An engine plant moves finished car engines on pallets between roller-conveyor stations on both sides of its aisles. Forklifts do this now, among people on foot. The plant needs a driverless vehicle with a roller deck that carries two pallets and hands over each one by itself, to either side. Pallets travel lengthways.

Routes change often and the floor is oily in places, so floor tracks are ruled out. Engines drip, and no oil may reach the floor or the electrics. The vehicle is craned in empty, and must be pushed by hand if its power fails. Chargers on site are 48 V, and may top it up between jobs.

This is a mid-priced product, 40 a year. The maker is an ordinary builder of special vehicles with machining, painting, sheet-metal, welding and assembly shops. Regional suppliers offer castings, forgings, mouldings, extrusions, plating, drives and electronics.

| Target or limit | Value |
|---|---|
| Payload | 1000 kg: two pallets of 500 kg |
| Pallet | 530 x 1060 mm |
| Station roller tops | 540 mm above floor |
| Change of deck height under load | 5 mm at most |
| Gap from body side to station, docking error included | 30 to 50 mm |
| Docking error to accept | 10 mm and 1 degree |
| One pallet transfer | 12 s at most |
| Pallet running against its end stop | 3 kN |
| Length, width, height, unladen | 2.1 x 1.45 x 1.2 m at most |
| Turning circle | 2.4 m at most |
| Empty mass | 900 kg at most |
| Travel speed, level floor | 0.9 m/s at least |
| Humps and hollows under the vehicle | 10 mm |
| Duty | 8 h shift |
| Person pushing or leaning on it | 300 N |
| People in its path, standing or lying (ISO 3691-4) | safety-rated stop before contact |

# The design

**1. What the loads come to**

I expect 700 to 800 kg empty and size at 800, so 1800 kg laden. With 2.5% rolling resistance and 0.25 m/s² of acceleration, travel asks 440 + 450 = 890 N. A lane carries 500 kg. While a pallet enters it may rest on two rollers, 2.45 kN each.

**2. Two lanes across the body**

One lane with two pallets in line would be 2 x 1060 = 2120 mm wide, over the 1450 limit. One wide roller field could not move one pallet and leave the other. So there are two separately driven lanes side by side, 760 mm apart.

Docking by 10 mm and 1 degree shifts a pallet's far corner by 10 + 1060 sin 1° = 28.5 mm. The acetal guides stand 556 mm apart and flare to 596, which gives 33 mm a side at the mouth and 13 mm inside.

**3. Electrics at the ends**

The gap between base and deck is 70 mm high. A 65 mm controller with its plugs does not fit there, so the gap takes cables and scanners. The electrics go into two cabinets, 165 mm deep, one at each end; both long sides stay open. Controls sit in front and power gear behind. The 55 kg battery slides into a low tray under the base beams.

**4. Turning within 2.4 m**

With one steered drive at one end and fixed wheels 700 mm behind the middle, the far corner swings at √(1645² + 538²) = 1730 mm: a 3.5 m circle. Two driven wheels at mid-length turn the vehicle about its own centre, and the corners sweep 2.18 m.

Each wheel has a 1 kW servo and a 30:1 hub. That gives 3.2 N m x 30 x 0.9 = 86 N m against 45 N m needed (890 N x 0.1 m / 2). At 100 rpm a 200 mm wheel runs 1.05 m/s.

**5. A steady deck and wheels that still grip**

Sprung casters would let the deck sink under load. Four casters are therefore bolted rigidly to the frame, and only the drive wheels are sprung.

- Each arm has two springs of 11.3 N/mm, compressed by 64 mm: 1450 N. The lever of 425/250 makes that 2.46 kN at the wheel, and the arm's weight brings it to about 2.65 kN.
- The wheel rate is 22.6 x 1.7² = 65 N/mm. In a 10 mm hollow 2.0 kN remains. At a dry friction of 0.55 that carries 110 N m; on oil the wheels may slip.
- On a 10 mm hump the two wheels press with 6.6 kN. A 700 kg vehicle weighs 6.9 kN, so stiffer springs would lift the empty casters.
- The arm's pivot lies 38 mm below the axle, so driving and braking jack the body little.

If the frame rocks onto two casters, each takes (17.7 − 5.3)/2 = 6.2 kN, or 6.8 kN with the drive wheels in a hollow. The casters are rated 700 kg, 6.9 kN. Braking at 1.6 m/s², with the centre of mass about 0.7 m up, adds 1800 x 1.6 x 0.7 / 1.4 = 1.4 kN to the front one, which takes it to as much as 8.2 kN, over that rating.

**6. Frame**

The base is S355 box section, 80 x 50 x 4, under a 5 mm plate. Six posts carry a deck frame of 40 x 80 x 3 tube. A middle post brings about 3.0 kN onto a long beam, and 6.0 kN while both pallets enter from one side. Over a span of 1400 mm that is 2.1 kN m, 150 MPa for the beam alone. Beam and deck tube together then sag about 1.8 mm.

**7. Rollers that work in oil**

Friction belts would slip once oil drips on them. Each lane has eight 60 mm steel rollers, linked by 10B-1 chain loops on 14-tooth sprockets; one gearmotor drives the first roller. A 500 kg pallet asks about 300 N, 9 N m at the roller; the gearmotor gives 25. At 60 rpm the pallet moves at 0.19 m/s. The first chain carries 25 N m / 35.7 mm = 700 N. Guards close the chains and the gaps at the end rollers.

A welded tray under each lane falls 8 mm to a crease and drains through a hose and pipe to a cock behind the side skirt.

**8. Stopping the pallet**

A blade at each lane end rises 45 mm above the rollers and drops 15 mm below them. A 3 kN knock acts 51 mm above the end plate's top edge: 153 N m on a 45 x 12 section, 142 MPa in S355. The 12 mm end plate spans 680 mm between the rails. It is weakest at the gearmotor's slots, where 1.5 kN x 199 mm bends the 77 x 12 mm that is left: 161 MPa. A self-locking actuator only lifts the blade; the rollers back the pallet off first.

Against a blade the pallet overhangs the drip tray by 28 mm. Before travel the rollers therefore run it 58 mm back, to the lane's middle, where the tray reaches 30 mm past it at each end. The gearmotor's Hall sensors count the way, and its brake then holds the rollers.

**9. Finding the way and seeing people**

A camera reads the ceiling, so oil and new routes do not matter. A beam and two ribs hold the roof at the camera, because the door hangs on that roof.

Two safety scanners at opposite corners look out through the gap between base and deck, at about 263 mm. A slot below 200 mm would put the skirts' brackets in the scanners' view. The price is that the beam passes over a lying person. Low depth cameras and safety edges cover that zone; the cameras are not safety rated, so this can't stay. Braking takes about 1.05² / (2 x 1.6) = 0.34 m on a dry floor plus reaction, far more than the edge's 20 mm. On oil the stop is longer: before the vehicle runs among people, it is to be measured there laden, and the scanner fields and speed set by it.

**10. Making 40 a year**

No part justifies a press tool or a die.

- Base and deck frames: laser-cut plate and sawn sections, MIG welded, powder coated.
- Lane frames: laser-cut and folded plate, welded, zinc plated.
- Shell: 2 mm DC01, laser-cut and folded. Slots and wide holes take up weld tolerance.
- Arm hangers: milled and bored in one piece. Their pads are faced and reamed in one set-up on the welded base, so that the wheels run parallel.
- Roller heads, caps, axles, pins and bushes: turned, with milling where needed.
- Treads: polyurethane cast by hand onto aluminium rims.
- Guides, battery runners and cable clamps: cut from acetal sheet.
- Bought: motors, hubs, casters, chains, bearings, battery, controllers, sensors and safety edges.

**11. Cables and hoses**

Power and signals run in separate ducts in the gap and rise through rubber-lined openings into the cabinets. Motor cables are clamped on the cross beam and again on the arm, with a free bow between for its travel. Skirt leads are clipped so that they cannot reach the floor.

**12. Assembly and service**

1. Weld, machine and coat the base; fit casters, hangers, springs and arms.
2. Fit battery, scanners and the service panel's fittings.
3. Bolt on the deck, then the cabinets.
4. Build each lane on a bench, lower it in and bolt it.
5. Fit chain guard and side covers, then electrical plates, doors and skirts.

With a side cover off, a hand reaches the gearmotor, its chain adjustment, the stop actuators and the sensor hubs. Four lugs lift the empty vehicle from a spreader frame. A key switch and an outside 24 V supply release the travel brakes for pushing.

**13. Check against the brief**

| Target | Verdict |
|---|---|
| Payload 1000 kg | Met by calculation with all four casters on the floor; missed if the frame rocks onto two, as braking then overloads one: to be tested with stronger casters |
| Pallet 530 x 1060 | Met: 556 between guides, 1177 between raised blades |
| Roller tops 540 | Met: axles at 510, plus 30 radius |
| Height change 5 mm | About 2 mm of frame sag with all four casters on the floor, to be tested with tyre squash; missed with one caster over a 10 mm hollow, as a pallet entering there can rock the lane's end down by about 9 mm |
| Station gap 30 to 50 | Met: edges stand 20 proud, 10 left |
| Docking 10 mm, 1° | Met: 33 a side against 28.5 |
| Transfer 12 s | About 9 s: 1250 mm and 58 mm back at 0.19 m/s, and the stop down and up; to be tested |
| Knock 3 kN | Met by calculation |
| Size | Met: 1890 x 1290 x 1034 mm with edges and beacon, within 2100 x 1450 x 1200 |
| Turning circle | Met: 2.18 m |
| Mass 900 kg | 700 to 800 kg expected; to be weighed |
| Speed 0.9 m/s | Met: 1.05 m/s |
| Floor 10 mm | Drive wheels met, 15 mm each way; rigid casters can rock: in travel to be tested with stronger casters, at a station point 4 below must prevent it |
| 8 h shift | To be tested: about 4.1 of 4.8 kWh if it travels half the time |
| Push 300 N | Skirt brackets under 160 MPa, against 235 for S235; cabinets and panels to be tested |
| Standing person | To be tested laden, on oil too, with the scanner fields set |
| Lying person | Missed: no safety-rated stop before contact |
| Oil | Missed in part: in travel the pallet stands in the lane's middle, 30 mm inside the tray at each end; until it is run back from a stop it overhangs the tray by 28 mm, and in a transfer drips can fall into the gap to the station, and onto the docking sensors there. Electrics missed too: drips can reach the pallet eyes, and the stop actuators, which stand partly beyond the tray |
| Cost | Not costed |
| Crane, hand pushing, 48 V | Provided for; to be tested. Laden, it takes two people to push: 440 N of rolling resistance against 300 N each |

**14. What to change next**

None of this is in the model below yet. 1, 2, 4 and 5 hold up its release; 3 must be settled before it runs among people.

1. Both scanners must look out below 200 mm, through a slot in the skirts; how brackets, beams and the service panel behind the rear skirt clear that view has to be worked out.
2. The casters must be rated 1000 kg: with the vehicle at its 900 kg limit, the front one can take (18.6 − 4.0)/2 + 1.5 = 8.8 kN. If none is as low as the present 163 mm, the end beams must change too, as the pads are only 12 mm thick.
3. The buyer is to be asked for drip pans on the pallets, for the transfer.
4. The frame must not rock at a station. The buyer is to be asked how flat the floor is there; if it has such hollows, one end's casters must go on a rocking beam that locks for each transfer, and stability during a transfer has to be worked out.
5. The pallet eyes look up, so a cover would blind them: they must move out from under the pallet and look at its edge. The stop actuators need covers that keep oil off them.

design.py (build123d, millimetres) builds the pieces and their assembly, and ends with product, the parts list, where each made piece names the folder of its shop programs. Its other words: bodies: what moves as one, the first standing still; joins: how the copies of a body hold; joints: a tree, each at 0 in the pose drawn; stops: copies that meet at the end of a range; couples: gears, screws, belts and cables; rolls: how it runs on the floor; springs: their two ends; cables: drawn only; order: each copy with the way it comes from, and how far; show: about six seconds of the product at work; along: threaded on before the wire is fixed; carries: the load of its use; yearly: how many are made in a year; spec: the ratings, loads, sizes and flows of such a product; drives: what moves each axis; tools: tool points with their payload. Part 1 of 5:

FILE: design.py
"""Two-lane roller-deck AGV for engine pallets: sprung differential drive, four casters, two chain-driven lanes, four pallet stops."""

import math
from collections import defaultdict
from functools import cache
from itertools import cycle

from build123d import *


# ---------------------------------------------------------------- Body
LENGTH, WIDTH, HEIGHT = 1850, 1250, 980
END_X, SIDE_Y = LENGTH / 2, WIDTH / 2
SKIN = 2
EDGE_Z, EDGE_H, EDGE_OUT = 32, 24, 20  # the safety edge along the skirt's foot
SLOT_Z0, SLOT_Z1 = 230, 300  # the scanners look out between these heights
SILL_Z, SILL_RETURN, SILL_NOTCH = 490, 9.5, (12, 20)
CABINET_X = 760
SHELL_CUT, SHELL_R = 60, 20  # cut corners and their inner bend radius
SKIRT_CUT, SKIRT_R = 95, 28
GROOVE_Z, GROOVE_H, GROOVE_X = 391, 12, 895
GROOVE_CHANNEL = (20, 8, 1.5, 1640)  # width, depth, wall, length
GROOVE_END_X = 905  # a bent bar backs the groove round each corner
BOND_AT = (803, 596)  # the bonding stud in each side cover
WALL_FLANGE, WALL_FLANGE_TOP, COVER_STUD_X, COVER_STUD_ZS, COVER_SLOT = 30, 925, 778, (430, 665, 900), (13, 9)  # each side cover hangs on six studs, with nuts inside the cabinets
SEAM_X, SEAM_GAP, SEAM_PITCH = 582, 1, 36
SEAM_ZS, SKIRT_FOOT_SCREW_Z = (108, 172), 66
SEAM_SLOT, SKIRT_FOOT_SLOT = (15, 10), (11, 5.5)  # slots take up the welded frame's tolerance
EDGE_SCREW_Z = EDGE_Z + EDGE_H / 2
SIDE_EDGE_XS, SIDE_EDGE_LEAD_X = (-450, 0, 450), 400
END_EDGE_X, END_EDGE_Y, END_EDGE_LEAD_Y = 700, 280, 305  # the lead is on the light's side
LIGHT_Z, LIGHT_H, LIGHT_T, LIGHT_X, LIGHT_Y = 110, 38, 10, 700, 475
LIGHT_SIDES = {"front": -1, "rear": 1}  # seen along each end's own heading; both lights are on the vehicle's right
LIGHT_WINDOW_H, LIGHT_WINDOW_IN, LIGHT_SCREW_IN = 18, 34, 17
LOW_CAMERA_Z, LOW_CAMERA_EYE, LOW_CAMERA_SCREW = 102, (80, 34), 49
SERVICE_PROUD, SERVICE_RECESS = 22, 10  # the panel's highest fitting stays behind the skirt's face, so that the safety edge keeps its whole travel
SERVICE_X, SERVICE_Y, SERVICE_Z, SERVICE_T, SERVICE_GAP = END_X - SERVICE_RECESS - SERVICE_PROUD, 265, 80, 4, 3  # the fixed panel behind the rear skirt
CHARGE_AT, CHARGE_BLOCK, CHARGE_PITCH, CHARGE_SCREW = (140, 130), (136, 80, 20), 60, 58
ISOLATOR_AT, ISOLATOR_KNOB, ISOLATOR_SCREW, ISOLATOR_DEPTH, ISOLATOR_WINDOW = (-125, 130), 36, 28, 58, (80, 80)
RELEASE_AT, RELEASE, RELEASE_PITCH, RELEASE_SCREW, RELEASE_WINDOW = (-215, 135), (44, 96, 50), 36, 41, (50, 80)  # the brake release
INLET_AT, INLET, INLET_PITCH, INLET_SCREW, INLET_WINDOW = (0, 172), (56, 30, 44), 24, 38, (84, 54)  # the socket for a hand charger

# ---------------------------------------------------------------- Side fittings
LANE_X = 380
DOCK_Z, DOCK_OFFSET = 340, 255  # reader and eye stand either side of a lane's middle
COUPLER, COUPLER_SCREW, COUPLER_LEAD_Z = (52, 42, 10), 19, 375

# ---------------------------------------------------------------- Cabinets and doors
DOOR_Y, DOOR_RETURN = SIDE_Y - SHELL_CUT - 2.5, 25
HOOK_X, HOOK_Y, HOOK_W, HOOK_H, HOOK_SLOT = END_X - 30, 430, 40, 9.5, (6, 50)  # each door hangs in two slots of its roof
POST, POST_WALL, POST_Y, POST_TOP = 40, 3, 460, HEIGHT - 10
STUD_Z, CUP_D, CUP_DEPTH, CUP_FLOOR = 490, 42, 12, 3
STUD_D, STUD_HOLE, CUP_HOLE = 20, 10.5, 13
FOOT, FOOT_T, FOOT_BOLT, FOOT_HOLE = (70, 126), 10, 44, 17  # the wide holes take up the weldments' tolerance
SCREEN_AT, SCREEN, SCREEN_CUTOUT, SCREEN_DEPTH = (362, 845), (204, 145), (192, 138), 32
GASKET_T, GASKET_SQUEEZED = 2, 1.4  # foam under the screen's bezel
BUTTON_Y, BUTTON_ZS, BUTTON_HOLE = 500, (811, 853, 895), 22.3  # IEC 60947-5-1 mounting hole
ESTOP_AT, ESTOP_WELL, ESTOP_DEPTH = (-160, 900), 116, 20
HIGH_CAMERA_AT, HIGH_CAMERA_EYE, HIGH_CAMERA_SCREW = (-55, 811), (140, 22), 78
SPEAKER_AT, SPEAKER_SCREW = (330, 820), 48  # rear door
BEACON_AT, RADIO_AT = (835, -515), (850, 530)
CEILING_AT, CEILING_LENS, CEILING_SCREWS = (850, 0), 50, (60, 90)
CAMERA_RIB, CAMERA_RIB_TIP, CAMERA_RIB_T, CAMERA_RIB_Y = (110, 42), 12, 5, 65  # two ribs on a beam between the front posts hold the roof at the ceiling camera
FAN_AT, FAN_HOLE, FAN_SCREW = (306, 747), 62, 42
VENT_AT, VENT_SLOT, VENT_PITCH, VENT_COUNT = (-300, 720), (140, 6), 14, 8
GROMMET_Y, GROMMET_Z, GROMMET_HOLE = 565, 350, 50
PANEL, PANEL_T, PANEL_Z, PANEL_SCREW_Z = (960, 270), 5, 730, 105
POWER_PLATE_ZS = (505, 945)

# ---------------------------------------------------------------- Base frame
PLATE_T, PAD_T = 5, 12
BEAM_W, BEAM_H, BEAM_WALL, BEAM_R, VENT_HOLE = 80, 50, 4, 8, 6.5
BEAM_TOP = SLOT_Z0 - PLATE_T
BEAM_Z = BEAM_TOP - BEAM_H
LONG_Y, CROSS_X, END_BEAM_Y, OUTRIGGER_Y = 335, 250, 560, 610
CASTER_X, CASTER_Y, CASTER_PAD, CASTER_BOLTS = 700, 425, (150, 120), (105, 80)
CASTER_D, CASTER_W, CASTER_TRAIL, CASTER_PLATE_T = 125, 40, 45, 8
CASTER_Z = BEAM_Z - PAD_T
CORE_X, CORE_Y, CORE_CUT, LINER_T = 810, 450, 100, 1.5
RISER_X, RISER_W, RISER_Y, RISER_R, RISER_SHIFT = 786, 40, 150, 10, 2
SCANNER_AT, SCANNER_Z, SCANNER_D, SCANNER_SCREWS = (835, 535), 190, 96, (50, 50)
SHELF, SHELF_T, SHELF_FLANGE, SHELF_SCREWS = (70, 120), 3, 24, (40, 150)
TRAY_X0, TRAY_X1, TRAY_Y, TRAY_Z, TRAY_T, TRAY_LIP_H, TRAY_BOLT = 220, 640, 308, 34, 4, 36, (740, 260)
TONGUE_X, TONGUE_Y = 900, 285  # the tray's floor runs on to the front skirt
RUNNER_Y, RUNNER_W, RUNNER_T, RUNNER_RAMP, RUNNER_SCREW_XS, RUNNER_SINK, BATTERY_PAD = 180, 20, 8, (40, 2), (260, 550, 840), 1, (40, 40)
TRAY_FLOOR, TRAY_LIP_X, STRAP_Z, STRAP_T = TRAY_Z + TRAY_T, TRAY_X0 - TRAY_T, 57, 2
BRACKET_W, BRACKET_T, BRACKET_Z, BRACKET_END_Y = 80, 5, 57, 370
DUCT_X, DUCT_Y, DUCT_W, DUCT_H = 670, 90, 110, 50
DECK_POST_D, DECK_POST_XS = 50, (-CASTER_X, 0, CASTER_X)
DOWEL_D, DOWEL_OFFSET, DOWEL_DEPTH, DOWEL_HOLE = 6, 16, 13, 6.8
BATTERY, BATTERY_FLANGE_T = (490, 460, 126), 6
BATTERY_PLUG, BATTERY_PLUG_AT, BATTERY_PLUG_SCREW = (64, 50, 90), (-150, 63), 42

# ---------------------------------------------------------------- Travel drive and suspension
WHEEL_D, WHEEL_W, WHEEL_Y, RIM_D, RIM_LIP, TREAD_CROWN = 200, 70, 475, 184, 3, 0.6
AXLE_Z, PIVOT_Z = WHEEL_D / 2, 62  # a low pivot keeps driving and braking from jacking the body
ARM_L, ARM_T, ARM_Y, ARM_HEAD_R, ARM_EYE_R, ARM_SWING = 250, 15, 426, 74, 36, 3.4  # ARM_Y is the outer face
PIN_D, PIN_PLAY, BUSH_D, BUSH_L, BUSH_FLANGE, BOSS_D = 30, 0.08, 36, 30, 3, 50
BUSH_BORE = PIN_D + 0.06  # closes by about 0.04 when the bush is pressed in
BOSS_Y, END_FLOAT = 450, 0.5
HANGER_W, HANGER_GAP, HANGER_CHEEK, HANGER_BASE, HANGER_RELIEF, HANGER_THRUST = 60, 100, 16, 18, 2, 28
HANGER_BOLTS, HANGER_SPOT, HANGER_PAD = (64, 34), (20, 3), (70, 140)
HANGER_DOWEL, HANGER_DOWEL_Y, HANGER_DOWEL_OUT, HANGER_DOWEL_DEPTH, DOWEL_SLIP = (8, 20), 52, 9, 11, 0.03  # two ISO 2338 dowels aim each wheel
HANGER_HALF, HANGER_TOP = HANGER_GAP / 2 + HANGER_CHEEK, BEAM_Z - PAD_T - PIVOT_Z
BOSS_L = HANGER_GAP - 2 * BUSH_FLANGE - END_FLOAT
PIN_L, PIN_HEAD, KEEPER, KEEPER_BITE, KEEPER_SCREW = 146, 12, (56, 24, 5), 5, (18, 24)
# Long soft springs: each wheel presses with 2.65 kN, and 65 N more or less for each mm that the floor rises or falls.
SPRING_X, SPRING_YS, SPRING_D, SPRING_WIRE, SPRING_COILS, SPRING_FREE = -175, (445, 505), 52, 6, 12, 195
SEAT, SEAT_Z, SEAT_POCKET, SEAT_HOLE = (70, 140), 78, 2, 23
CAP_FLANGE, CAP_L, SLEEVE_D, SLEEVE_WALL = 6, 26, 16, 2.5
BUFFER_D, BUFFER_BORE, BUFFER_GAP, DROOP_T = 30, 15.5, 25, 7
SPRING_Z = SEAT_Z + PAD_T - SEAT_POCKET
SPRING_L = BEAM_TOP - CAP_FLANGE - SPRING_Z
SLEEVE_Z = SEAT_Z - BUFFER_GAP - DROOP_T
SLEEVE_L = BEAM_TOP - CAP_L - SLEEVE_Z
SERVO, SERVO_PILOT, SERVO_CIRCLE, SERVO_SHAFT = 80, 70, 90, 19  # the 80 mm servo flange
HUB_CIRCLE, HUB_RATIO, DRUM_D, DRUM_FLANGE_Z, RIM_CIRCLE, WHEEL_BOLTS = 126, 30, 120, 24.5, 144, 8
TREAD_Z = WHEEL_Y - WHEEL_W / 2 - ARM_Y
RIM_Z, RIM_W = TREAD_Z - RIM_LIP, WHEEL_W + 2 * RIM_LIP
RIM_RECESS, RIM_SINK, RIM_SINK_D = DRUM_FLANGE_Z - RIM_Z, 12, 14.5
BOSS_HOLE = BOSS_D + 0.1
PRESS, LEAD_IN = 0.07, 0.5  # interference of pressed pieces; chamfer of milled bores

# ---------------------------------------------------------------- Deck
DECK_Z = SLOT_Z1 + PLATE_T
TUBE_W, TUBE_H, TUBE_WALL, TUBE_X, CROSS_TUBE_XS = 40, 80, 3, 752, (-560, 0, 560)
RAIL_PAD, KEY_HOLE = (56, 30), 22
LUG_X, LUG_Z, LUG_W, LUG_D, LUG_HOLE = 731.5, 560, 30, 48, 24  # the lifting lugs, for 2 t shackles
DECK_WINDOWS = ((120, 530, 610), (590, 680, 570))  # from, to, width; all lie under the drip trays
RAIL_Z = DECK_Z + TUBE_H + PAD_T
FOOT_Z = DECK_Z + PAD_T
POST_Z = FOOT_Z + FOOT_T
HUB_AT = (560, 510)  # the sensor hubs

# ---------------------------------------------------------------- Lanes
ROLLER_D, ROLLER_WALL, ROLLER_Z, ROLLER_X0, ROLLER_COUNT = 60, 3, 510, 88, 8
CHAIN_PITCH, CHAIN_ROLLER, CHAIN_INNER, CHAIN_PLATE_H, TEETH = 15.875, 10.16, 9.65, 14.7, 14  # ISO 606 10B-1
CHAIN_PIN, CHAIN_OVER_PINS, CHAIN_CLIP, LOOP_PITCHES = 5.08, 19.6, 4.1, 10  # the spring link stands CHAIN_CLIP proud of the pins
ROLLER_PITCH = LOOP_PITCHES * CHAIN_PITCH
ROLLER_YS = [(k - (ROLLER_COUNT - 1) / 2) * ROLLER_PITCH for k in range(ROLLER_COUNT)]
PITCH_R = CHAIN_PITCH / 2 / math.sin(math.pi / TEETH)
TOOTH_W, TOOTH_TIP_D, HEAD_HUB_D, ROW_XS = 9, 78, 53, (38, 61)
TOOTH_SEAT_R, TOOTH_SEAT_ANGLE, TOOTH_FLANK_R, TOOTH_RELIEF = 5.15, 124, 25, (2, 6)  # the ISO 606 tooth gap; the side relief's width and height
RAIL_T, RAIL_Y, INNER_X, OUTER_X = 5, 601, 22, 698  # INNER_X and OUTER_X are the faces toward the rollers
INNER_BOLT_X, OUTER_BOLT_X, INNER_TOE_X, OUTER_TOE_X = 44, 660, 108, 642
ROLLER_FLOAT, CIRCLIP = 0.5, (19, 1.2, 1.3)  # the outer bearing floats between a shoulder and a DIN 471 ring: groove, thickness, groove's width
AXLE_L, AXLE_D, AXLE_BAR, AXLE_THREAD = OUTER_X - INNER_X, 20, 25, 22
AXLE_IN, AXLE_OUT, AXLE_FLATS, FLATS_END, SLOT_PLAY, SLOT_FLARE = RAIL_T - 0.5, RAIL_T + 2, 15, 1, 0.3, (4, 8)  # its ends in the rails' slots
BEARING_D, BEARING_W, SPACER_L = 47, 14, 6  # 6204
BEARING_SEAT = BEARING_D - 0.02  # N7, for a turning outer ring
TUBE_BORE, HEAD_SPIGOT, HEAD_COLLAR, HEAD_BORE, ROLLER_CAP_L, ROLLER_CAP_LIP = 54.5, 12, 6, 42, 34, 18
END_PLATE_T, END_PLATE_TOP, INNER_EAR, OUTER_EAR = 12, 485, (30, 566), (45, 572)  # ears: width, top
HATCH_XS, HATCH_Z, KEY_WAY_IN = (100, 210), 412, 15  # the gearmotor comes out under each end plate's arch, and two holes let a key reach the stop rod's screw
NIP_X, NIP_Z, NIP_GAP, NIP_Y, NIP_SCREW_XS = 84, 504, 4, 618, (130, 320, 440, 640)  # the black strip between the end roller and the sill
GUARD_X, GUARD_TOP, GUARD_Z, GUARD_TAB_X, GUARD_TAB_W = 60, 582, 556, 42, 40
GUARD_YS = (-3 * ROLLER_PITCH, 3 * ROLLER_PITCH)
MOUTH_Y, MOUTH_FLANGE, MOUTH_ZS, MOUTH_GAP, MOUTH_SCREW = 606, 24, (470, 535), 2, (30, 591)  # the black cap in each end of the chain guard
# The guides leave the pallet 13 mm a side, and 33 at their tips, which stand proud of the finger guard; docking to 10 mm and 1 degree asks 28.5.
GUIDE_W, GUIDE_H, GUIDE_L, GUIDE_FLARE, GUIDE_TIP, GUIDE_Z, GUIDE_YS = 40, 20, 1200, 150, 20, 570, (-440, -160, 160, 440)
COMB_X, COMB_Z, COMB_Y, COMB_FLAP = 78, 488, 603, 32
WALL_X, WALL_T, WALL_TOP, WALL_GAP, RAIL_FOOT_Y = 87, 3, 502, 3, 370  # the chain wall, and its gap round the rollers
DRIP_X1, DRIP_Y, DRIP_Z, DRIP_H, DRIP_SCREW_Z, BEARER_Y = 695, 560, 438, 25, 453, 270
VALLEY_X, VALLEY_FALL, COLLAR_D, COLLAR_BORE, COLLAR_L = 550, 8, 25, 20, 30  # the tray's crease, and the collars round its key holes
DRAIN_AT, DRAIN_D, DRAIN_WALL, DRAIN_ZS, DRAIN_HOLE, SPOUT_L, TUBE_PLAY = (530, 410), 16, 1.5, (170, 350), 26, 32, 0.4
HOSE_D, HOSE_ZS, HOSE_CLIP_IN = 23, (325, 425), 12
COCK_SOCKET, COCK_L, COCK_BORE, COCK_BALL, COCK_BALL_Z, COCK_STEM, COCK_PLAY = 15, 50, 10, 18, -18, 6, 0.1
EYE_Z, EYE_REACH, EYE_YS = 505, 85, [k * ROLLER_PITCH for k in (-3, -1, 1, 3)]
OVERHANG, OVERHANG_AT, OVERHANG_SCREW = (20, 32, 11), (722, 552), 12.7  # a light beam along each side, outboard of the stops
DRIVE_SLOPE = 2 * 360 / TEETH  # of the chain from the first roller down to the gearmotor
GEARMOTOR_Y = ROLLER_YS[0] + ROLLER_PITCH * math.cos(math.radians(DRIVE_SLOPE))
GEARMOTOR_Z = ROLLER_Z - ROLLER_PITCH * math.sin(math.radians(DRIVE_SLOPE))
GEARMOTOR_X, GEARMOTOR, GEARMOTOR_CIRCLE, GEARMOTOR_SHAFT = 89, 90, 104, 18  # the 90 mm gearhead flange
MOUNT_T, MOUNT_R, MOUNT_XS, MOUNT_ZS, MOUNT_SLOT = 8, 10, (131, 221), (440, 466), 15
MOUNT_WALL_Y, MOUNT_WALL_Z = -RAIL_FOOT_Y - 4, 318  # the bracket carries the chain wall on past the drive sprocket
SPROCKET_L, SPROCKET_HUB_D, KEY_W, KEYWAY_TO = 24, 42, 6, 11.8  # DIN 6885 key 6 x 6

# ---------------------------------------------------------------- Pallet stops
STOP_W, STOP_T, STOP_TOP, STOP_STROKE, STOP_SPEED = 45, 12, 585, 60, 50
YOKE_HALF, YOKE_GAP_HALF, YOKE_Z0, YOKE_Z1, LEG_Z, STOP_PLAY = 56, 32, 471, 497, 390, 0.5
SLIDE, SLIDE_Z, SLIDE_LIP, SLIDE_SCREW = (32, 90, 23), 438, 12, (22, 30)
ACTUATOR_Z0, ACTUATOR_Z1, ACTUATOR_SCREW, ACTUATOR_FOOT_T = 308, 406, (24, 350), 8
ROD_OUT, ROD_EYE_Z, ROD_EYE_T = STOP_PLAY + STOP_T + 4, 484, 6

# ---------------------------------------------------------------- Load: four engines on two pallets
PALLET, ENGINE_YS, PALLET_POST_H = (530, 1060, 30), (-280, 280), 115
ENGINE_FEET = [(x, y) for x in (-90, 195) for y in (-150, 150)]

# ---------------------------------------------------------------- Electrics
# Boxed units: width, length between the fixing ears, height, sockets across, rows of sockets.
UNITS = {
    "Computer": (150, 210, 60, 3, 1), "Ethernet switch": (110, 150, 50, 6, 2), "Motion controller": (70, 160, 50, 3, 2),
    "Safety controller": (120, 110, 65, 7, 3), "Safety relay": (90, 50, 60, 3, 2), "Terminal block": (90, 80, 55, 5, 3), "Roller drive": (80, 140, 45, 3, 2),
    "Servo drive": (100, 190, 55, 4, 2), "Converter": (120, 190, 50, 4, 1), "Braking resistor": (50, 130, 30, 1, 1),
    "Contactor": (76, 56, 55, 4, 1), "Fuse holder": (120, 36, 40, 5, 1), "Voltage monitor": (70, 50, 60, 3, 1), "Busbar block": (220, 60, 45, 6, 2), "Sensor hub": (170, 30, 20, 8, 1),
}
EAR, EAR_T, SOCKET_H, SERVO_PLUG = 14, 3, 6, (30, 34)
# Each unit's place and turn on its cabinet's plate: the controls are in the front cabinet, the power gear in the rear one.
BOARD_X, POWER_ROW = -262, -178
ON_BOTH_PLATES = [("Roller drive", -395, 0, 0), ("Terminal block", -125, 0, 0), ("Safety relay", -125, -95, 0)]
ON_PLATE = {
    "front": ON_BOTH_PLATES + [("Safety controller", 0, 0, 0), ("Motion controller", 113, 0, 0), ("Ethernet switch", 220, 0, 0), ("Computer", 365, 0, 0)],
    "rear": ON_BOTH_PLATES + [*[("Contactor", x, POWER_ROW, 0) for x in (-400, -105, 20, 140)], ("Fuse holder", -252, POWER_ROW, 0), ("Busbar block", 60, -60, 0), ("Converter", 135, 100, 0),
                              *[("Servo drive", x, -60, 180) for x in (265, 380)], ("Braking resistor", 290, 160, -90), ("Voltage monitor", -252, -100, 0)],
}
BOARD, BOARD_T, BOARD_HOLES, STANDOFF_D, STANDOFF_L = (140, 110), 1.6, (132, 76), 4.2, 12
# The I/O board's plugs, about its middle.
BOARD_PLUGS = {"supply": (61, -48), "bus in": (48, -48), "bus out": (33.5, -48), "hub right": (18, -48), "hub left": (1, -48), "stop right": (-17, -48), "stop left": (-36.5, -48),
               "light": (-52, -48), "stop circuit": (-54, 4), "fan": (58, 48), "signal": (44, 48), "spare": (22, 48), "button 2": (2, 48), "button 3": (-18, 48)}

# ---------------------------------------------------------------- Cable supports
CLIP_W, CLIP_T, CLIP_WALL, CLIP_FOOT = 15, 2, 2.5, 9.5  # DIN 3016 rubber-lined clips
WELD_STUD_L, WELD_STUD_FLANGE, WELD_STUD_SEAT = 12, 7.5, 0.8  # ISO 13918 PT M6; a clip sits on its flange
# The clips under each end of the base plate: the size, the screw's place, and the side on which the leads lie.
FRAME_CLIPS = {name: {"side edge": (4, (386, -500), 1), "skirt": (9, (856, s * 290), -1), "camera": (9, (838, 190), -1), "scanner": (6, (789, 340), -1)} for name, s in LIGHT_SIDES.items()}
EDGE_CLIP_Z, LIGHT_CLIP_AT, COVER_CLIP_XS, COVER_CLIP_Z = 140, (465, 133), (250, 430), 316
LEAD_GROMMET_AT, LEAD_GROMMET_HOLE = (SIDE_EDGE_LEAD_X, -410), 20
MOTOR_LEADS = {"safety": 6, "encoder": 6, "brake": 5, "phases": 10}  # the diameters of a drive motor's cables
CLAMP_T, CLAMP_SQUEEZE, CLAMP_SCREW_OUT, CLAMP_END, ARM_CLAMP_X, CLAMP_SHIFT, CLAMP_BAR = 20, 0.4, 17, 9, -100, 40, (24, 8)
DUCT_TRIM_XS = (-215, -115)
TIE_BAR_X, TIE_BAR_Z, TIE_BAR, TIE_SLOT, RISER_PITCH, RISER_COUNT = RISER_X - 1, 345, (25, 3), (12, 4), 13, 21

UP, DOWN, AHEAD, ASTERN, LEFT, RIGHT = (0, 0, 1), (0, 0, -1), (1, 0, 0), (-1, 0, 0), (0, 1, 0), (0, -1, 0)
CLEAR = {3: 3.4, 4: 4.5, 5: 5.5, 6: 6.6, 8: 9, 10: 11, 12: 13.5}  # ISO 273 clearance holes
PITCH = {3: 0.5, 4: 0.7, 5: 0.8, 6: 1, 8: 1.25, 10: 1.5, 12: 1.75, 18: 1, 22: 1}
SUNK_HEAD = {5: 11.2, 6: 13.44}  # of ISO 10642 screws
WASHERS = {"Washer": (16, 8.4, 1.6), "Cup washer": (24, 8.4, 2), "Large washer": (30, 10.5, 2.5), "Clamp washer": (28, 10.5, 4)}  # ISO 7089 M8; ISO 7093 M8 and M10; DIN 6340 M10
CLINCH_HOLE, WELD_NUT_HOLE, RIVET_NUT_HOLE = {4: 5.4, 5: 6.4}, 10.5, 9  # for self-clinching nuts, DIN 929 M8 weld nuts and M6 rivet nuts
ON_FLOOR = (Align.CENTER, Align.CENTER, Align.MIN)
SIGN = {"front": 1, "rear": -1}


# ================================================================ Sketches and features that many pieces use
def grid(dx, dy, about=(0, 0)):
    return [(about[0] + i * dx / 2, about[1] + j * dy / 2) for i in (-1, 1) for j in (-1, 1)]


def pair(half, about=(0, 0)):
    return [(about[0] - half, about[1]), (about[0] + half, about[1])]


def at_both_ends(point):
    return [point, (-point[0], -point[1])]


def ring(d, count, start=0, about=(0, 0)):
    turns = [math.radians(start + 360 * k / count) for k in range(count)]
    return [(about[0] + d / 2 * math.cos(a), about[1] + d / 2 * math.sin(a)) for a in turns]


def polar(r, degrees):
    return Vector(r * math.cos(math.radians(degrees)), r * math.sin(math.radians(degrees)))


def folded(outside, t, r=None):
    """The section of a sheet t thick, bent to the inner radius r; its outer face runs anticlockwise through the points."""
    with BuildSketch() as section:
        with BuildLine():
            FilletPolyline(*outside, radius=(r or t) + t)
            offset(amount=t, side=Side.LEFT)
        make_face()
    face = section.face()
    return face if face.normal_at().Z > 0 else -face


def turned(*points):
    """Half the section of a round piece, from (diameter, z) points."""
    with BuildSketch(Plane.XZ) as section:
        Polygon(*[(d / 2, z) for d, z in points], align=None)
    return section.sketch


def octagon(x, y, cut):
    return [(x - cut, -y), (x, cut - y), (x, y - cut), (x - cut, y), (cut - x, y), (-x, y - cut), (-x, cut - y), (cut - x, -y)]


def skirt_line(out=0):
    """The corners of the skirt's front half, `out` beyond its face."""
    return octagon(END_X + out, SIDE_Y + out, SKIRT_CUT + out * (2 - math.sqrt(2)))[:4]


def holes(d, points, on=Plane.XY, depth=None):
    with Locations(on), Locations(*points):
        Hole(d / 2, depth)


def window(size, at, on=Plane.XY, r=3, depth=15):
    with BuildSketch(on) as opening:
        with Locations(at):
            RectangleRounded(*size, r)
    extrude(opening.sketch, amount=depth, both=True, mode=Mode.SUBTRACT)


def slots(size, points, on, depth=5, turn=0):
    with BuildSketch(on) as openings:
        with Locations(*points):
            SlotOverall(*size, rotation=turn)
    extrude(openings.sketch, amount=depth, both=True, mode=Mode.SUBTRACT)


def block(x0, x1, y0, y1, z0, z1, mode=Mode.ADD):
    with Locations(((x0 + x1) / 2, (y0 + y1) / 2, (z0 + z1) / 2)):
        Box(abs(x1 - x0), abs(y1 - y0), abs(z1 - z0), mode=mode)


def barrel(d, start, end, mode=Mode.ADD):
    way = Vector(end) - Vector(start)
    with Locations(Plane(start, z_dir=way)):
        Cylinder(d / 2, way.length, align=ON_FLOOR, mode=mode)


def slab(size, r, z0, z1, at=(0, 0), mode=Mode.ADD):
    with BuildSketch(Plane.XY.offset(z0)) as outline:
        with Locations(at):
            RectangleRounded(*size, r)
    extrude(outline.sketch, amount=z1 - z0, mode=mode)


def box_section(w, h, wall, r):
    with BuildSketch() as section:
        RectangleRounded(w, h, r)
        RectangleRounded(w - 2 * wall, h - 2 * wall, r - wall, mode=Mode.SUBTRACT)
    return section.sketch


def sleeve(outer, inner, length, z=0):
    with BuildPart() as p:
        revolve(turned((inner, z), (outer, z), (outer, z + length), (inner, z + length)), Axis.Z)
    return p.part


SIDE_FACE, END_FACE = Plane.XZ.offset(SIDE_Y), Plane.YZ.offset(END_X)


# ================================================================ Yellow shell
@cache
def make_side_cover():
    with BuildPart() as p:
        corner, wing = END_X - SHELL_CUT, SHELL_CUT - SIDE_Y
        extrude(Plane.XY.offset(SLOT_Z1) * folded([(-END_X, wing), (-corner, -SIDE_Y), (corner, -SIDE_Y), (END_X, wing)], SKIN, SHELL_R), amount=HEIGHT - SLOT_Z1)
        block(-CABINET_X, CABINET_X, -SIDE_Y - 1, 0, SILL_Z - 3 * SKIN, HEIGHT, Mode.SUBTRACT)
        sill = folded([(SILL_RETURN - SIDE_Y, SILL_Z), (-SIDE_Y, SILL_Z), (-SIDE_Y, SILL_Z - 3 * SKIN)], SKIN)
        extrude(Plane.YZ * sill, amount=CABINET_X - 2 * SKIN, both=True)
        # The groove runs onto the cut corners; a bridge stays behind each docking coupler.
        with BuildSketch(Plane.XY.offset(GROOVE_Z)):
            y = GROOVE_X - corner - SIDE_Y
            Polygon((-GROOVE_X - 30, y - 30), (GROOVE_X + 30, y - 30), (GROOVE_X - 10, y + 10), (10 - GROOVE_X, y + 10), align=None)
            with Locations(*pair(LANE_X, (0, -SIDE_Y))):
                Rectangle(COUPLER[0], 100, mode=Mode.SUBTRACT)
        extrude(amount=GROOVE_H / 2, both=True, mode=Mode.SUBTRACT)
        for x in (-LANE_X, LANE_X):
            window((SILL_NOTCH[0], 2 * SILL_NOTCH[1]), (x, SILL_Z), SIDE_FACE)
            holes(18.5, pair(DOCK_OFFSET, (x, DOCK_Z)), SIDE_FACE, 5)
            holes(CLINCH_HOLE[4], pair(COUPLER_SCREW, (x, GROOVE_Z)), SIDE_FACE, 5)
            holes(7, [(x, COUPLER_LEAD_Z)], SIDE_FACE, 5)
        holes(CLEAR[6], [BOND_AT], SIDE_FACE, 5)
    return p.part


@cache
def make_groove_channel():
    w, depth, wall, length = GROOVE_CHANNEL
    with BuildPart() as p:
        with BuildSketch():
            Rectangle(w, depth, align=(Align.CENTER, Align.MIN))
            with Locations((0, wall)):
                Rectangle(w - 2 * wall, depth, align=(Align.CENTER, Align.MIN), mode=Mode.SUBTRACT)
        extrude(amount=length / 2, both=True)
    return p.part


@cache
def make_groove_end():
    """Lies in the front right corner, about its own mid-height: it closes the channel's end and backs the rest of the groove."""
    w, depth, _, length = GROOVE_CHANNEL
    corner, y = END_X - SHELL_CUT - SKIN * math.tan(math.radians(22.5)), SKIN - SIDE_Y
    with BuildPart() as p:
        extrude(folded([(length / 2, y), (corner, y), (GROOVE_END_X, y + GROOVE_END_X - corner)], depth, SHELL_R - depth), amount=w / 2, both=True)
    return p.part


def cabinet_wall(front):
    """A cabinet's wall toward the lanes, folded over into its top, with a flange for each side cover."""
    inside, wall, top, notch_top = SIDE_Y - SKIN, Plane.YZ.offset(CABINET_X), Plane.XY.offset(HEIGHT), GROOVE_Z + GROOVE_CHANNEL[0] / 2 + 1
    with BuildPart() as p:
        extrude(Plane.XZ * folded([(END_X, HEIGHT), (CABINET_X, HEIGHT), (CABINET_X, DECK_Z + 2)], SKIN), amount=inside, both=True)
        with BuildSketch() as plan:
            Polygon(*octagon(END_X, inside, SHELL_CUT + 1), align=None)
            fillet(plan.vertices().filter_by(lambda v: abs(v.Y) > inside - 1), SHELL_R)
        extrude(amount=HEIGHT + 1, mode=Mode.INTERSECT)
        for y in (-inside, inside):
            window((2 * GROOVE_CHANNEL[1] + 2, 2 * (notch_top - GROOVE_Z)), (y, GROOVE_Z), wall, 1)
            block(CABINET_X, CABINET_X + SKIN, y - 3 * SKIN, y + 3 * SKIN, GROOVE_Z, WALL_FLANGE_TOP + SKIN, Mode.SUBTRACT)
        flanges = folded([(CABINET_X + WALL_FLANGE, inside), (CABINET_X, inside), (CABINET_X, -inside), (CABINET_X + WALL_FLANGE, -inside)], SKIN)
        extrude(Plane.XY.offset(notch_top + SKIN) * flanges, amount=WALL_FLANGE_TOP - notch_top - SKIN)
        slots(COVER_SLOT, [(COVER_STUD_X, z) for z in COVER_STUD_ZS], Plane.XZ, SIDE_Y)
        holes(GROMMET_HOLE, pair(GROMMET_Y, (0, GROMMET_Z)), wall, 5)
        window((FAN_HOLE, FAN_HOLE), FAN_AT, wall)
        holes(CLINCH_HOLE[4], pair(FAN_SCREW, FAN_AT), wall, 5)
        with BuildSketch(wall):
            with Locations(VENT_AT), GridLocations(0, VENT_PITCH, 1, VENT_COUNT):
                SlotOverall(*VENT_SLOT)
        extrude(amount=5, both=True, mode=Mode.SUBTRACT)
        block(END_X - 2 * SKIN, END_X, -DOOR_Y - 1, DOOR_Y + 1, HEIGHT - SKIN, HEIGHT, Mode.SUBTRACT)
        for y in (-HOOK_Y, HOOK_Y):
            window(HOOK_SLOT, (HOOK_X + SKIN / 2, y), top, 1, 5)
        if front:
            holes(BUTTON_HOLE, [BEACON_AT, RADIO_AT], top, 5)
            holes(CEILING_LENS + 0.5, [CEILING_AT], top, 5)
            holes(CLEAR[5], grid(*CEILING_SCREWS, CEILING_AT), top, 5)
    return p.part


@cache
def make_front_cabinet_wall():
    return cabinet_wall(True)


@cache
def make_rear_cabinet_wall():
    return cabinet_wall(False)


@cache
def make_cabinet_post():
    """Stands on z = 0; the face with the holes looks along +x."""
    with BuildPart() as p:
        extrude(box_section(POST, POST, POST_WALL, 2 * POST_WALL), amount=POST_TOP - POST_Z)
        holes(STUD_HOLE, [(0, STUD_Z - POST_Z)], Plane.YZ.offset(POST / 2), 5)
        holes(RIVET_NUT_HOLE, [(0, PANEL_Z + s * PANEL_SCREW_Z - POST_Z) for s in (-1, 1)], Plane.YZ.offset(POST / 2), 5)
    return p.part


@cache
def make_post_foot():
    with BuildPart() as p:
        slab(FOOT, 5, 0, FOOT_T)
        holes(FOOT_HOLE, [(0, -FOOT_BOLT), (0, FOOT_BOLT)])
    return p.part


@cache
def make_tie_bar():
    """Spans a cabinet's posts, between the riser's two rows of cables; each cable is tied to it."""
    with BuildPart() as p:
        Box(2 * POST_Y - POST, *TIE_BAR)
        slots(TIE_SLOT, [((k - RISER_COUNT / 2) * RISER_PITCH, 0) for k in range(RISER_COUNT + 1)], Plane.XY, turn=90)
    return p.part


@cache
def make_camera_beam():
    """Lies along z about its middle; a hole in its underside vents it."""
    with BuildPart() as p:
        extrude(box_section(POST, POST, POST_WALL, 2 * POST_WALL), amount=POST_Y - POST / 2, both=True)
        holes(VENT_HOLE, [(0, 0)], Plane.XZ.offset(POST / 2), 5)
    return p.part


@cache
def make_camera_rib():
    """Its edge along x lies under the roof, and its edge along y on the camera beam."""
    length, depth = CAMERA_RIB
    with BuildPart() as p:
        with BuildSketch():
            Polygon((0, 0), (0, -depth), (length, -CAMERA_RIB_TIP), (length, 0), align=None)
        extrude(amount=CAMERA_RIB_T / 2, both=True)
    return p.part


PANEL_X = CABINET_X + SKIN + POST
STUD_L = END_X - SKIN - CUP_DEPTH - PANEL_X


@cache
def make_door_stud():
    with BuildPart() as p:
        revolve(turned((0, -POST_WALL), (STUD_HOLE - 1.3, -POST_WALL), (STUD_HOLE - 0.3, 0.5 - POST_WALL), (STUD_HOLE - 0.3, 0), (STUD_D, 0), (STUD_D, STUD_L - 0.5), (STUD_D - 1, STUD_L), (0, STUD_L)), Axis.Z)
        tapped_blind(8, 18, Plane.XY.offset(STUD_L))
    return p.part


@cache
def blind_thread(d, depth):
    """The room of a tapped hole under z = 0, with its core hole and the drill's point beyond the thread."""
    core = round(d - PITCH[d], 1)
    floor = depth + 3 * PITCH[d]
    with BuildPart() as room:
        revolve(turned((0, 0), (0, -floor - 0.3 * core), (core, -floor), (core, -depth), (d, -depth), (d, 0)), Axis.Z)
    return room.part


def tapped_blind(d, depth, on, points=((0, 0),)):
    room = blind_thread(d, depth)
    with Locations(on), Locations(*points):
        add(room, mode=Mode.SUBTRACT)


def door(front):
    """Its top flange lies on the roof, and two hooks keep it there when its screws are out."""
    with BuildPart() as p:
        back, top = END_X - DOOR_RETURN, HEIGHT + SKIN
        extrude(Plane.XZ * folded([(back, SLOT_Z1), (END_X, SLOT_Z1), (END_X, top), (back, top)], SKIN), amount=DOOR_Y, both=True)
        hook = folded([(back, top), (HOOK_X, top), (HOOK_X, top - HOOK_H)], SKIN)
        for y in (-HOOK_Y, HOOK_Y):
            extrude(Plane.XZ.offset(y) * hook, amount=HOOK_W / 2, both=True)
        holes(CUP_D, pair(POST_Y, (0, STUD_Z)), END_FACE, 5)
        holes(ESTOP_WELL, [ESTOP_AT], END_FACE, 5)
        window([v + 1 for v in HIGH_CAMERA_EYE], HIGH_CAMERA_AT, END_FACE, 10)
        holes(CLEAR[4], pair(HIGH_CAMERA_SCREW, HIGH_CAMERA_AT), END_FACE, 5)
        if front:
            window(SCREEN_CUTOUT, SCREEN_AT, END_FACE, 2)
            holes(BUTTON_HOLE, [(BUTTON_Y, z) for z in BUTTON_ZS], END_FACE, 5)
        else:
            holes(7, [SPEAKER_AT, *ring(28, 6, 0, SPEAKER_AT), *ring(54, 12, 0, SPEAKER_AT)], END_FACE, 5)
            holes(CLEAR[4], pair(SPEAKER_SCREW, SPEAKER_AT), END_FACE, 5)
    return p.part


@cache
def make_front_door():
    return door(True)


@cache
def make_rear_door():
    return door(False)


@cache
def make_screw_cup():
    with BuildPart() as p:
        revolve(turned((CUP_HOLE, 0), (CUP_D + 5, 0), (CUP_D + 6, 0.5), (CUP_D + 6, CUP_DEPTH), (CUP_D, CUP_DEPTH), (CUP_D, CUP_FLOOR), (CUP_HOLE, CUP_FLOOR)), Axis.Z)
    return p.part


@cache
def make_well_ring():
    return sleeve(ESTOP_WELL + 2 * SKIN, ESTOP_WELL, ESTOP_DEPTH)


@cache
def make_well_floor():
    with BuildPart() as p:
        Cylinder(ESTOP_WELL / 2 + 3 * SKIN, SKIN, align=ON_FLOOR)
        Hole(BUTTON_HOLE / 2)
    return p.part


CLAMP_DEPTH = SCREEN_DEPTH + SKIN - GASKET_SQUEEZED


@cache
def make_screen_clamp():
    """Bridges the screen's back; its legs bear on the door at z = 0."""
    half, deep = SCREEN_CUTOUT[1] / 2 + 8, CLAMP_DEPTH
    with BuildPart() as p:
        extrude(Plane.YZ * folded([(-half, 0), (-half, -deep), (half, -deep), (half, 0)], SKIN), amount=50, both=True)
        holes(CLEAR[4], pair(37.5))  # VESA 75
    return p.part


# ================================================================ Skirts
LIGHT_SCREW_X, LIGHT_SCREW_Y = LIGHT_X + LIGHT_SCREW_IN, LIGHT_Y + LIGHT_SCREW_IN


def end_skirt(front):
    start, s = SEAM_X + SEAM_GAP / 2, LIGHT_SIDES["front" if front else "rear"]
    with BuildPart() as p:
        extrude(Plane.XY.offset(EDGE_Z) * folded([(start, -SIDE_Y), *skirt_line(), (start, SIDE_Y)], SKIN, SKIRT_R), amount=SLOT_Z0 - EDGE_Z)
        # The light's window runs round the corner, with a bridge between the two bends.
        with BuildSketch(Plane.XY.offset(LIGHT_Z)):
            with Locations((LIGHT_X + LIGHT_WINDOW_IN, s * (LIGHT_Y + LIGHT_WINDOW_IN))):
                Rectangle(300, 300, align=(Align.MIN, Align.MIN if s > 0 else Align.MAX))
            with Locations((END_X - SKIRT_CUT / 2, s * (SIDE_Y - SKIRT_CUT / 2))):
                Rectangle(40, 3 * SKIN, rotation=s * 45, mode=Mode.SUBTRACT)
        extrude(amount=LIGHT_WINDOW_H / 2, both=True, mode=Mode.SUBTRACT)
        slots(SEAM_SLOT, [(SEAM_X + SEAM_PITCH / 2, z) for z in SEAM_ZS], Plane.XZ, SIDE_Y)
        holes(CLEAR[4], [(LIGHT_SCREW_X, LIGHT_Z)], Plane.XZ.offset(-s * SIDE_Y), 5)
        holes(CLEAR[5], [(END_EDGE_X, EDGE_SCREW_Z)], Plane.XZ)
        holes(CLEAR[4], [(s * LIGHT_SCREW_Y, LIGHT_Z)] + pair(LOW_CAMERA_SCREW, (0, LOW_CAMERA_Z)), END_FACE, 5)
        holes(CLEAR[5], pair(END_EDGE_Y, (0, EDGE_SCREW_Z)), END_FACE, 5)
        holes(9, [(s * END_EDGE_LEAD_Y, EDGE_SCREW_Z)], END_FACE, 5)
        window([v + 1 for v in LOW_CAMERA_EYE], (0, LOW_CAMERA_Z), END_FACE, 12)
        if not front:
            # The charger's arm and a hand reach the service panel through these
            window([v + 2 * SERVICE_GAP for v in CHARGE_BLOCK[:2]], CHARGE_AT, END_FACE, 10)
            for size, centre in ((ISOLATOR_WINDOW, ISOLATOR_AT), (RELEASE_WINDOW, RELEASE_AT), (INLET_WINDOW, INLET_AT)):
                window(size, centre, END_FACE, 10)
    return p.part


@cache
def make_front_skirt():
    return end_skirt(True)


@cache
def make_rear_skirt():
    return end_skirt(False)


@cache
def make_side_skirt():
    with BuildPart() as p:
        with BuildSketch(SIDE_FACE):
            with Locations((0, (EDGE_Z + SLOT_Z0) / 2)):
                Rectangle(2 * SEAM_X - SEAM_GAP, SLOT_Z0 - EDGE_Z)
        extrude(amount=-SKIN)
        slots(SEAM_SLOT, [at for z in SEAM_ZS for at in pair(SEAM_X - SEAM_PITCH / 2, (0, z))], SIDE_FACE)
        slots(SKIRT_FOOT_SLOT, [(0, SKIRT_FOOT_SCREW_Z)], SIDE_FACE)
        holes(CLEAR[5], [(x, EDGE_SCREW_Z) for x in SIDE_EDGE_XS], SIDE_FACE)
        holes(9, [(SIDE_EDGE_LEAD_X, EDGE_SCREW_Z)], SIDE_FACE)
    return p.part


@cache
def make_light_lens():
    """Wraps the front right corner, about its own mid-height."""
    with BuildPart() as p:
        line = [(LIGHT_X, -SIDE_Y - LIGHT_T), *skirt_line(LIGHT_T)[:2], (END_X + LIGHT_T, -LIGHT_Y)]
        extrude(folded(line, LIGHT_T, SKIRT_R + SKIN), amount=LIGHT_H / 2, both=True)
        fillet(p.edges().filter_by(Axis.Y).group_by(Axis.X)[0] + p.edges().filter_by(Axis.X).group_by(Axis.Y)[-1], 15)
        holes(4, [(LIGHT_SCREW_X, 0)], SIDE_FACE, 15)
        holes(4, [(-LIGHT_SCREW_Y, 0)], END_FACE, 15)
    return p.part


@cache
def make_led_strip():
    with BuildPart() as p:
        line = [(LIGHT_X + LIGHT_WINDOW_IN - 6, SKIN - SIDE_Y), *skirt_line(-SKIN)[:2], (END_X - SKIN, 6 - LIGHT_Y - LIGHT_WINDOW_IN)]
        extrude(folded(line, 3, SKIRT_R - 3), amount=LIGHT_WINDOW_H / 2 + 6, both=True)
    return p.part


@cache
def make_end_safety_edge():
    start = SEAM_X + SEAM_GAP / 2
    with BuildPart() as p:
        line = [(start, -SIDE_Y - EDGE_OUT), *skirt_line(EDGE_OUT), (start, SIDE_Y + EDGE_OUT)]
        extrude(folded(line, EDGE_OUT, SKIRT_R + SKIN), amount=EDGE_H / 2, both=True)
        outer = lambda e: abs(e.center().Z) > 1 and e.center().X > start + 1 and max(e.center().X - END_X, abs(e.center().Y) - SIDE_Y, (e.center().X + abs(e.center().Y) - END_X - SIDE_Y + SKIRT_CUT) / 1.5) > EDGE_OUT / 2
        fillet(p.edges().filter_by(outer), 8)
        for face in (SIDE_FACE, Plane.XZ.offset(-SIDE_Y)):
            holes(5, [(END_EDGE_X, 0)], face, 10)
        holes(5, pair(END_EDGE_Y), END_FACE, 10)
    return p.part


@cache
def make_side_safety_edge():
    with BuildPart() as p:
        block(SEAM_GAP / 2 - SEAM_X, SEAM_X - SEAM_GAP / 2, -SIDE_Y - EDGE_OUT, -SIDE_Y, -EDGE_H / 2, EDGE_H / 2)
        fillet(p.edges().filter_by(Axis.X).group_by(Axis.Y)[0], 8)
        holes(5, [(x, 0) for x in SIDE_EDGE_XS], SIDE_FACE, 10)
    return p.part


# ================================================================ Bought fittings on the outside; each has its panel's outer face at z = 0
def neck(d, length):
    barrel(d, (0, 0, 0), (0, 0, -length))


@cache
def make_screen():
    with BuildPart() as p:
        slab(SCREEN, 6, 0, 6)
        chamfer(p.edges().group_by(Axis.Z)[-1], 1.5)
        slab([v - 1 for v in SCREEN_CUTOUT], 2, -SCREEN_DEPTH - SKIN, 0)
        block(-78, 78, -46, 50, 4.5, 6, Mode.SUBTRACT)
        holes(4, pair(37.5), Plane.XY.offset(-SCREEN_DEPTH - SKIN), 10)
    return p.part


@cache
def make_screen_gasket():
    with BuildPart() as p:
        slab(SCREEN, 6, 0, GASKET_T)
        window(SCREEN_CUTOUT, (0, 0), r=2)
    return p.part


@cache
def make_screen_glass():
    with BuildPart() as p:
        block(-78, 78, -46, 50, 4.5, 5.8)
    return p.part


@cache
def make_push_button():
    with BuildPart() as p:
        revolve(turned((0, -42), (18, -42), (18, -22), (22, -22), (22, 0), (29, 0), (29, 4), (26, 7), (22, 7), (21, 11), (0, 12)), Axis.Z)
    return p.part


@cache
def make_emergency_stop():
    with BuildPart() as p:
        revolve(turned((0, -42), (19, -42), (19, -22), (22, -22), (22, 0), (30, 0), (30, 8), (22, 10), (22, 22), (60, 24), (60, 31), (52, 37), (30, 40), (0, 41)), Axis.Z)
    return p.part


@cache
def make_beacon():
    with BuildPart() as p:
        Cylinder(42, 54, align=ON_FLOOR)
        fillet(p.edges().sort_by(Axis.Z)[-1], 30)
        neck(22, 20)
    return p.part

@cache
def make_wireless_client():
    with BuildPart() as p:
        Cone(24, 19, 30, align=ON_FLOOR)
        fillet(p.edges().sort_by(Axis.Z)[-1], 9)
        neck(22, 20)
    return p.part


@cache
def make_ceiling_camera():
    with BuildPart() as p:
        slab((80, 110), 8, -72, -SKIN)
        barrel(CEILING_LENS, (0, 0, -SKIN), (0, 0, 3))
        holes(38, [(0, 0)], Plane.XY.offset(3), 2)
        holes(5, grid(*CEILING_SCREWS), Plane.XY.offset(-SKIN), 10)
    return p.part


def depth_camera(body, eye, r, screw):
    with BuildPart() as p:
        slab((2 * screw + 14, body[1]), 6, -SKIN - 10, -SKIN)
        slab(body[:2], 6, -SKIN - body[2], -SKIN - 10)
        slab(eye, r, -SKIN, 1)
        holes(eye[1] / 2, pair(eye[0] / 4), Plane.XY.offset(1), 1)
        holes(4, pair(screw), Plane.XY.offset(-SKIN), 9)
    return p.part


@cache
def make_low_camera():
    return depth_camera((92, 47, 51), LOW_CAMERA_EYE, 11.5, LOW_CAMERA_SCREW)


@cache
def make_high_camera():
    return depth_camera((146, 37, 25), HIGH_CAMERA_EYE, 9.5, HIGH_CAMERA_SCREW)


@cache
def make_speaker():
    with BuildPart() as p:
        slab((2 * SPEAKER_SCREW + 14, 80), 10, -SKIN - 10, -SKIN)
        barrel(60, (0, 0, -SKIN - 10), (0, 0, -34))
        revolve(turned((0, -SKIN), (68, -SKIN), (20, -11), (0, -9)), Axis.Z, mode=Mode.SUBTRACT)
        holes(4, pair(SPEAKER_SCREW), Plane.XY.offset(-SKIN), 9)
    return p.part


@cache
def make_filter_fan():
    with BuildPart() as p:
        slab((2 * FAN_SCREW + 16, 74), 8, 0, 4)
        slab((72, 70), 6, 4, 18)
        slab((FAN_HOLE - 1, FAN_HOLE - 1), 3, -27, 0)
        for y in range(-24, 25, 12):
            block(-28, 28, y - 3.5, y + 3.5, 8, 18, Mode.SUBTRACT)
        revolve(turned((24, -27), (56, -27), (56, 9), (24, 9)), Axis.Z, mode=Mode.SUBTRACT)
        for turn in (45, 135):
            with Locations(Location((0, 0, -27), (0, 0, turn))):
                Box(60, 4, 3, align=ON_FLOOR)
        holes(CLEAR[4], pair(FAN_SCREW))
    return p.part


@cache
def make_docking_coupler():
    with BuildPart() as p:
        slab(COUPLER[:2], 12, 0, COUPLER[2])
        chamfer(p.edges().group_by(Axis.Z)[-1], 2)
        window((22, 16), (0, 0), Plane.XY.offset(COUPLER[2]), depth=1)
        holes(CLEAR[4], pair(COUPLER_SCREW))
        holes(8.5, pair(COUPLER_SCREW), Plane.XY.offset(COUPLER[2]), COUPLER[2] - 4)
    return p.part


@cache
def make_station_reader():
    with BuildPart() as p:
        slab((52, 26), 6, 0, 5)
        neck(18, 36)
    return p.part


@cache
def make_docking_eye():
    with BuildPart() as p:
        revolve(turned((0, -36), (18, -36), (18, 0), (24, 0), (24, 2), (21, 4), (14, 4), (14, 3), (0, 3)), Axis.Z)
    return p.part


@cache
def make_charging_block():
    h = CHARGE_BLOCK[2]
    with BuildPart() as p:
        slab(CHARGE_BLOCK[:2], 8, 0, h)
        for x, _ in pair(CHARGE_PITCH / 2):
            barrel(20, (x, 0, 0), (x, 0, -16))
            block(x - 18, x + 18, -30, 30, h - 3, h, Mode.SUBTRACT)
        holes(8, pair(CHARGE_PITCH / 2))
        holes(5, pair(CHARGE_SCREW), depth=10)
    return p.part


@cache
def make_charging_contact():
    h = CHARGE_BLOCK[2]
    with BuildPart() as p:
        block(-18, 18, -30, 30, h - 3, SERVICE_PROUD)
        barrel(8, (0, 0, h - 3), (0, 0, -26))
        barrel(15, (0, 0, -16), (0, 0, -22))
    return p.part


@cache
def make_isolator():
    with BuildPart() as p:
        slab((2 * ISOLATOR_SCREW + 14, 70), 8, 10 - ISOLATOR_DEPTH, -SERVICE_T)
        barrel(ISOLATOR_KNOB, (0, 0, -SERVICE_T), (0, 0, 10))
        slab((10, 34), 3, 10, SERVICE_PROUD)
        for y in (-18, 18):
            barrel(14, (0, y, 10 - ISOLATOR_DEPTH), (0, y, -ISOLATOR_DEPTH))
        holes(5, pair(ISOLATOR_SCREW), Plane.XY.offset(-SERVICE_T), 10)
    return p.part


@cache
def make_charging_socket():
    """Its two poles and its pilot contact lie at the bottom of narrow wells."""
    w, h, depth = INLET
    with BuildPart() as p:
        slab((2 * INLET_SCREW + 14, h + 10), 6, -SERVICE_T - 10, -SERVICE_T)
        slab((w, h), 4, -depth, 12)
        slab((w - 6, h - 6), 2, -6, 12, mode=Mode.SUBTRACT)
        holes(8, pair(INLET_PITCH / 2), depth=30)
        holes(3, [(0, h / 4)], depth=20)
        holes(5, pair(INLET_SCREW), Plane.XY.offset(-SERVICE_T), 10)
    return p.part


RELEASE_KNOBS, RELEASE_SCREWS = ([(0, -half), (0, half)] for half in (RELEASE_PITCH / 2, RELEASE_SCREW))


@cache
def make_brake_release():
    """A key switch above a socket for 24 V from outside."""
    with BuildPart() as p:
        slab(RELEASE[:2], 6, -RELEASE[2], -SERVICE_T)
        for x, y in RELEASE_KNOBS:
            barrel(22, (x, y, -SERVICE_T), (x, y, 10))
        holes(14, RELEASE_KNOBS[:1], Plane.XY.offset(10), 8)
        window((3, 12), RELEASE_KNOBS[1], Plane.XY.offset(10), 1, 8)
        holes(5, RELEASE_SCREWS, Plane.XY.offset(-SERVICE_T), 10)
    return p.part


@cache
def make_grommet():
    with BuildPart() as p:
        lip = GROMMET_HOLE + 8
        revolve(turned((42, -4), (lip, -4), (lip, -SKIN), (GROMMET_HOLE, -SKIN), (GROMMET_HOLE, 0), (lip, 0), (lip, 2), (42, 2)), Axis.Z)
    return p.part


@cache
def make_safety_scanner():
    """Stands on z = 0."""
    with BuildPart() as p:
        revolve(turned((0, 0), (SCANNER_D, 0), (SCANNER_D, 42), (66, 48), (58, 50), (70, 96), (74, 96), (74, 104), (66, 107), (0, 107)), Axis.Z)
        holes(5, grid(*SCANNER_SCREWS), depth=9)
    return p.part


# ================================================================ Base frame
CASTER_CENTRES = grid(2 * CASTER_X, 2 * CASTER_Y)
SCANNER_CENTRES = at_both_ends(SCANNER_AT)
SCANNER_TURN = 45


@cache
def make_base_plate():
    inside, edge = LONG_Y - BEAM_W / 2 - 10, BEAM_W / 2 + 10
    with BuildPart() as p:
        with BuildSketch():
            Polygon(*octagon(END_X - 3, SIDE_Y - 3, SKIRT_CUT + 3), align=None)
        extrude(amount=PLATE_T)
        window((2 * (CROSS_X - edge), 2 * inside), (0, 0), r=20)
        for s in (-1, 1):
            window((CASTER_X - CROSS_X - 2 * edge, 2 * inside), (s * (CASTER_X + CROSS_X) / 2, 0), r=20)
            window((RISER_W, 2 * RISER_Y), (s * (RISER_X - RISER_SHIFT), 0), r=RISER_R)
        holes(SCANNER_D + 2, SCANNER_CENTRES)
        holes(5, [Vector(centre) + Vector(at).rotate(Axis.Z, SCANNER_TURN) for centre in SCANNER_CENTRES for at in grid(*SHELF_SCREWS)])
        holes(SLEEVE_D + 0.4, [(SPRING_X, s * y) for s in (-1, 1) for y in SPRING_YS])
        holes(20.4, [(x, s * LONG_Y) for s in (-1, 1) for x in DECK_POST_XS])
        holes(DRAIN_D + TUBE_PLAY, at_both_ends(DRAIN_AT))
        holes(LEAD_GROMMET_HOLE, at_both_ends(LEAD_GROMMET_AT))
        holes(6, [Vector(centre) * SIGN[name] for name, clips in FRAME_CLIPS.items() for _, centre, _ in clips.values()])
    return p.part


@cache
def make_edge_trim():
    """Lines a riser's opening in a plate whose underside is z = 0."""
    wall, lip = 1.5, 3
    grown = lambda by: ((RISER_W + 2 * by, 2 * (RISER_Y + by)), RISER_R + by)
    with BuildPart() as p:
        slab(*grown(lip), -wall, 0)
        slab(*grown(0), 0, PLATE_T)
        slab(*grown(lip), PLATE_T, PLATE_T + wall)
        slab(*grown(-wall), -wall, PLATE_T + wall, mode=Mode.SUBTRACT)
    return p.part


BEAM_LENGTHS = {"Long beam": 2 * CASTER_X - BEAM_W, "End beam": 2 * END_BEAM_Y, "Cross beam": 2 * LONG_Y - BEAM_W, "Outrigger": OUTRIGGER_Y - LONG_Y - BEAM_W / 2}


def beam(name):
    """Lies along z about its middle, flat side along x; a hole vents it."""
    with BuildPart() as p:
        extrude(box_section(BEAM_W, BEAM_H, BEAM_WALL, BEAM_R), amount=BEAM_LENGTHS[name] / 2, both=True)
        if name in ("Long beam", "Cross beam"):
            holes(VENT_HOLE, [(0, 0)], Plane.XZ.offset(BEAM_H / 2), BEAM_WALL + 1)
        if name == "Cross beam":
            holes(5, [(0, z) for z in BEAM_CLAMP_SCREWS], Plane.YZ.offset(BEAM_W / 2), BEAM_WALL + 1)
    return p.part


@cache
def make_long_beam():
    return beam("Long beam")


@cache
def make_end_beam():
    return beam("End beam")


@cache
def make_cross_beam():
    return beam("Cross beam")


@cache
def make_outrigger():
    return beam("Outrigger")


@cache
def make_caster_pad():
    with BuildPart() as p:
        slab(CASTER_PAD, 10, 0, PAD_T)
        holes(12, grid(*CASTER_BOLTS))
    return p.part


KEEPER_SCREWS = pair(KEEPER_SCREW[0], (0, KEEPER_SCREW[1]))
HANGER_DOWELS = [(0, -HANGER_DOWEL_Y), (0, HANGER_DOWEL_Y)]
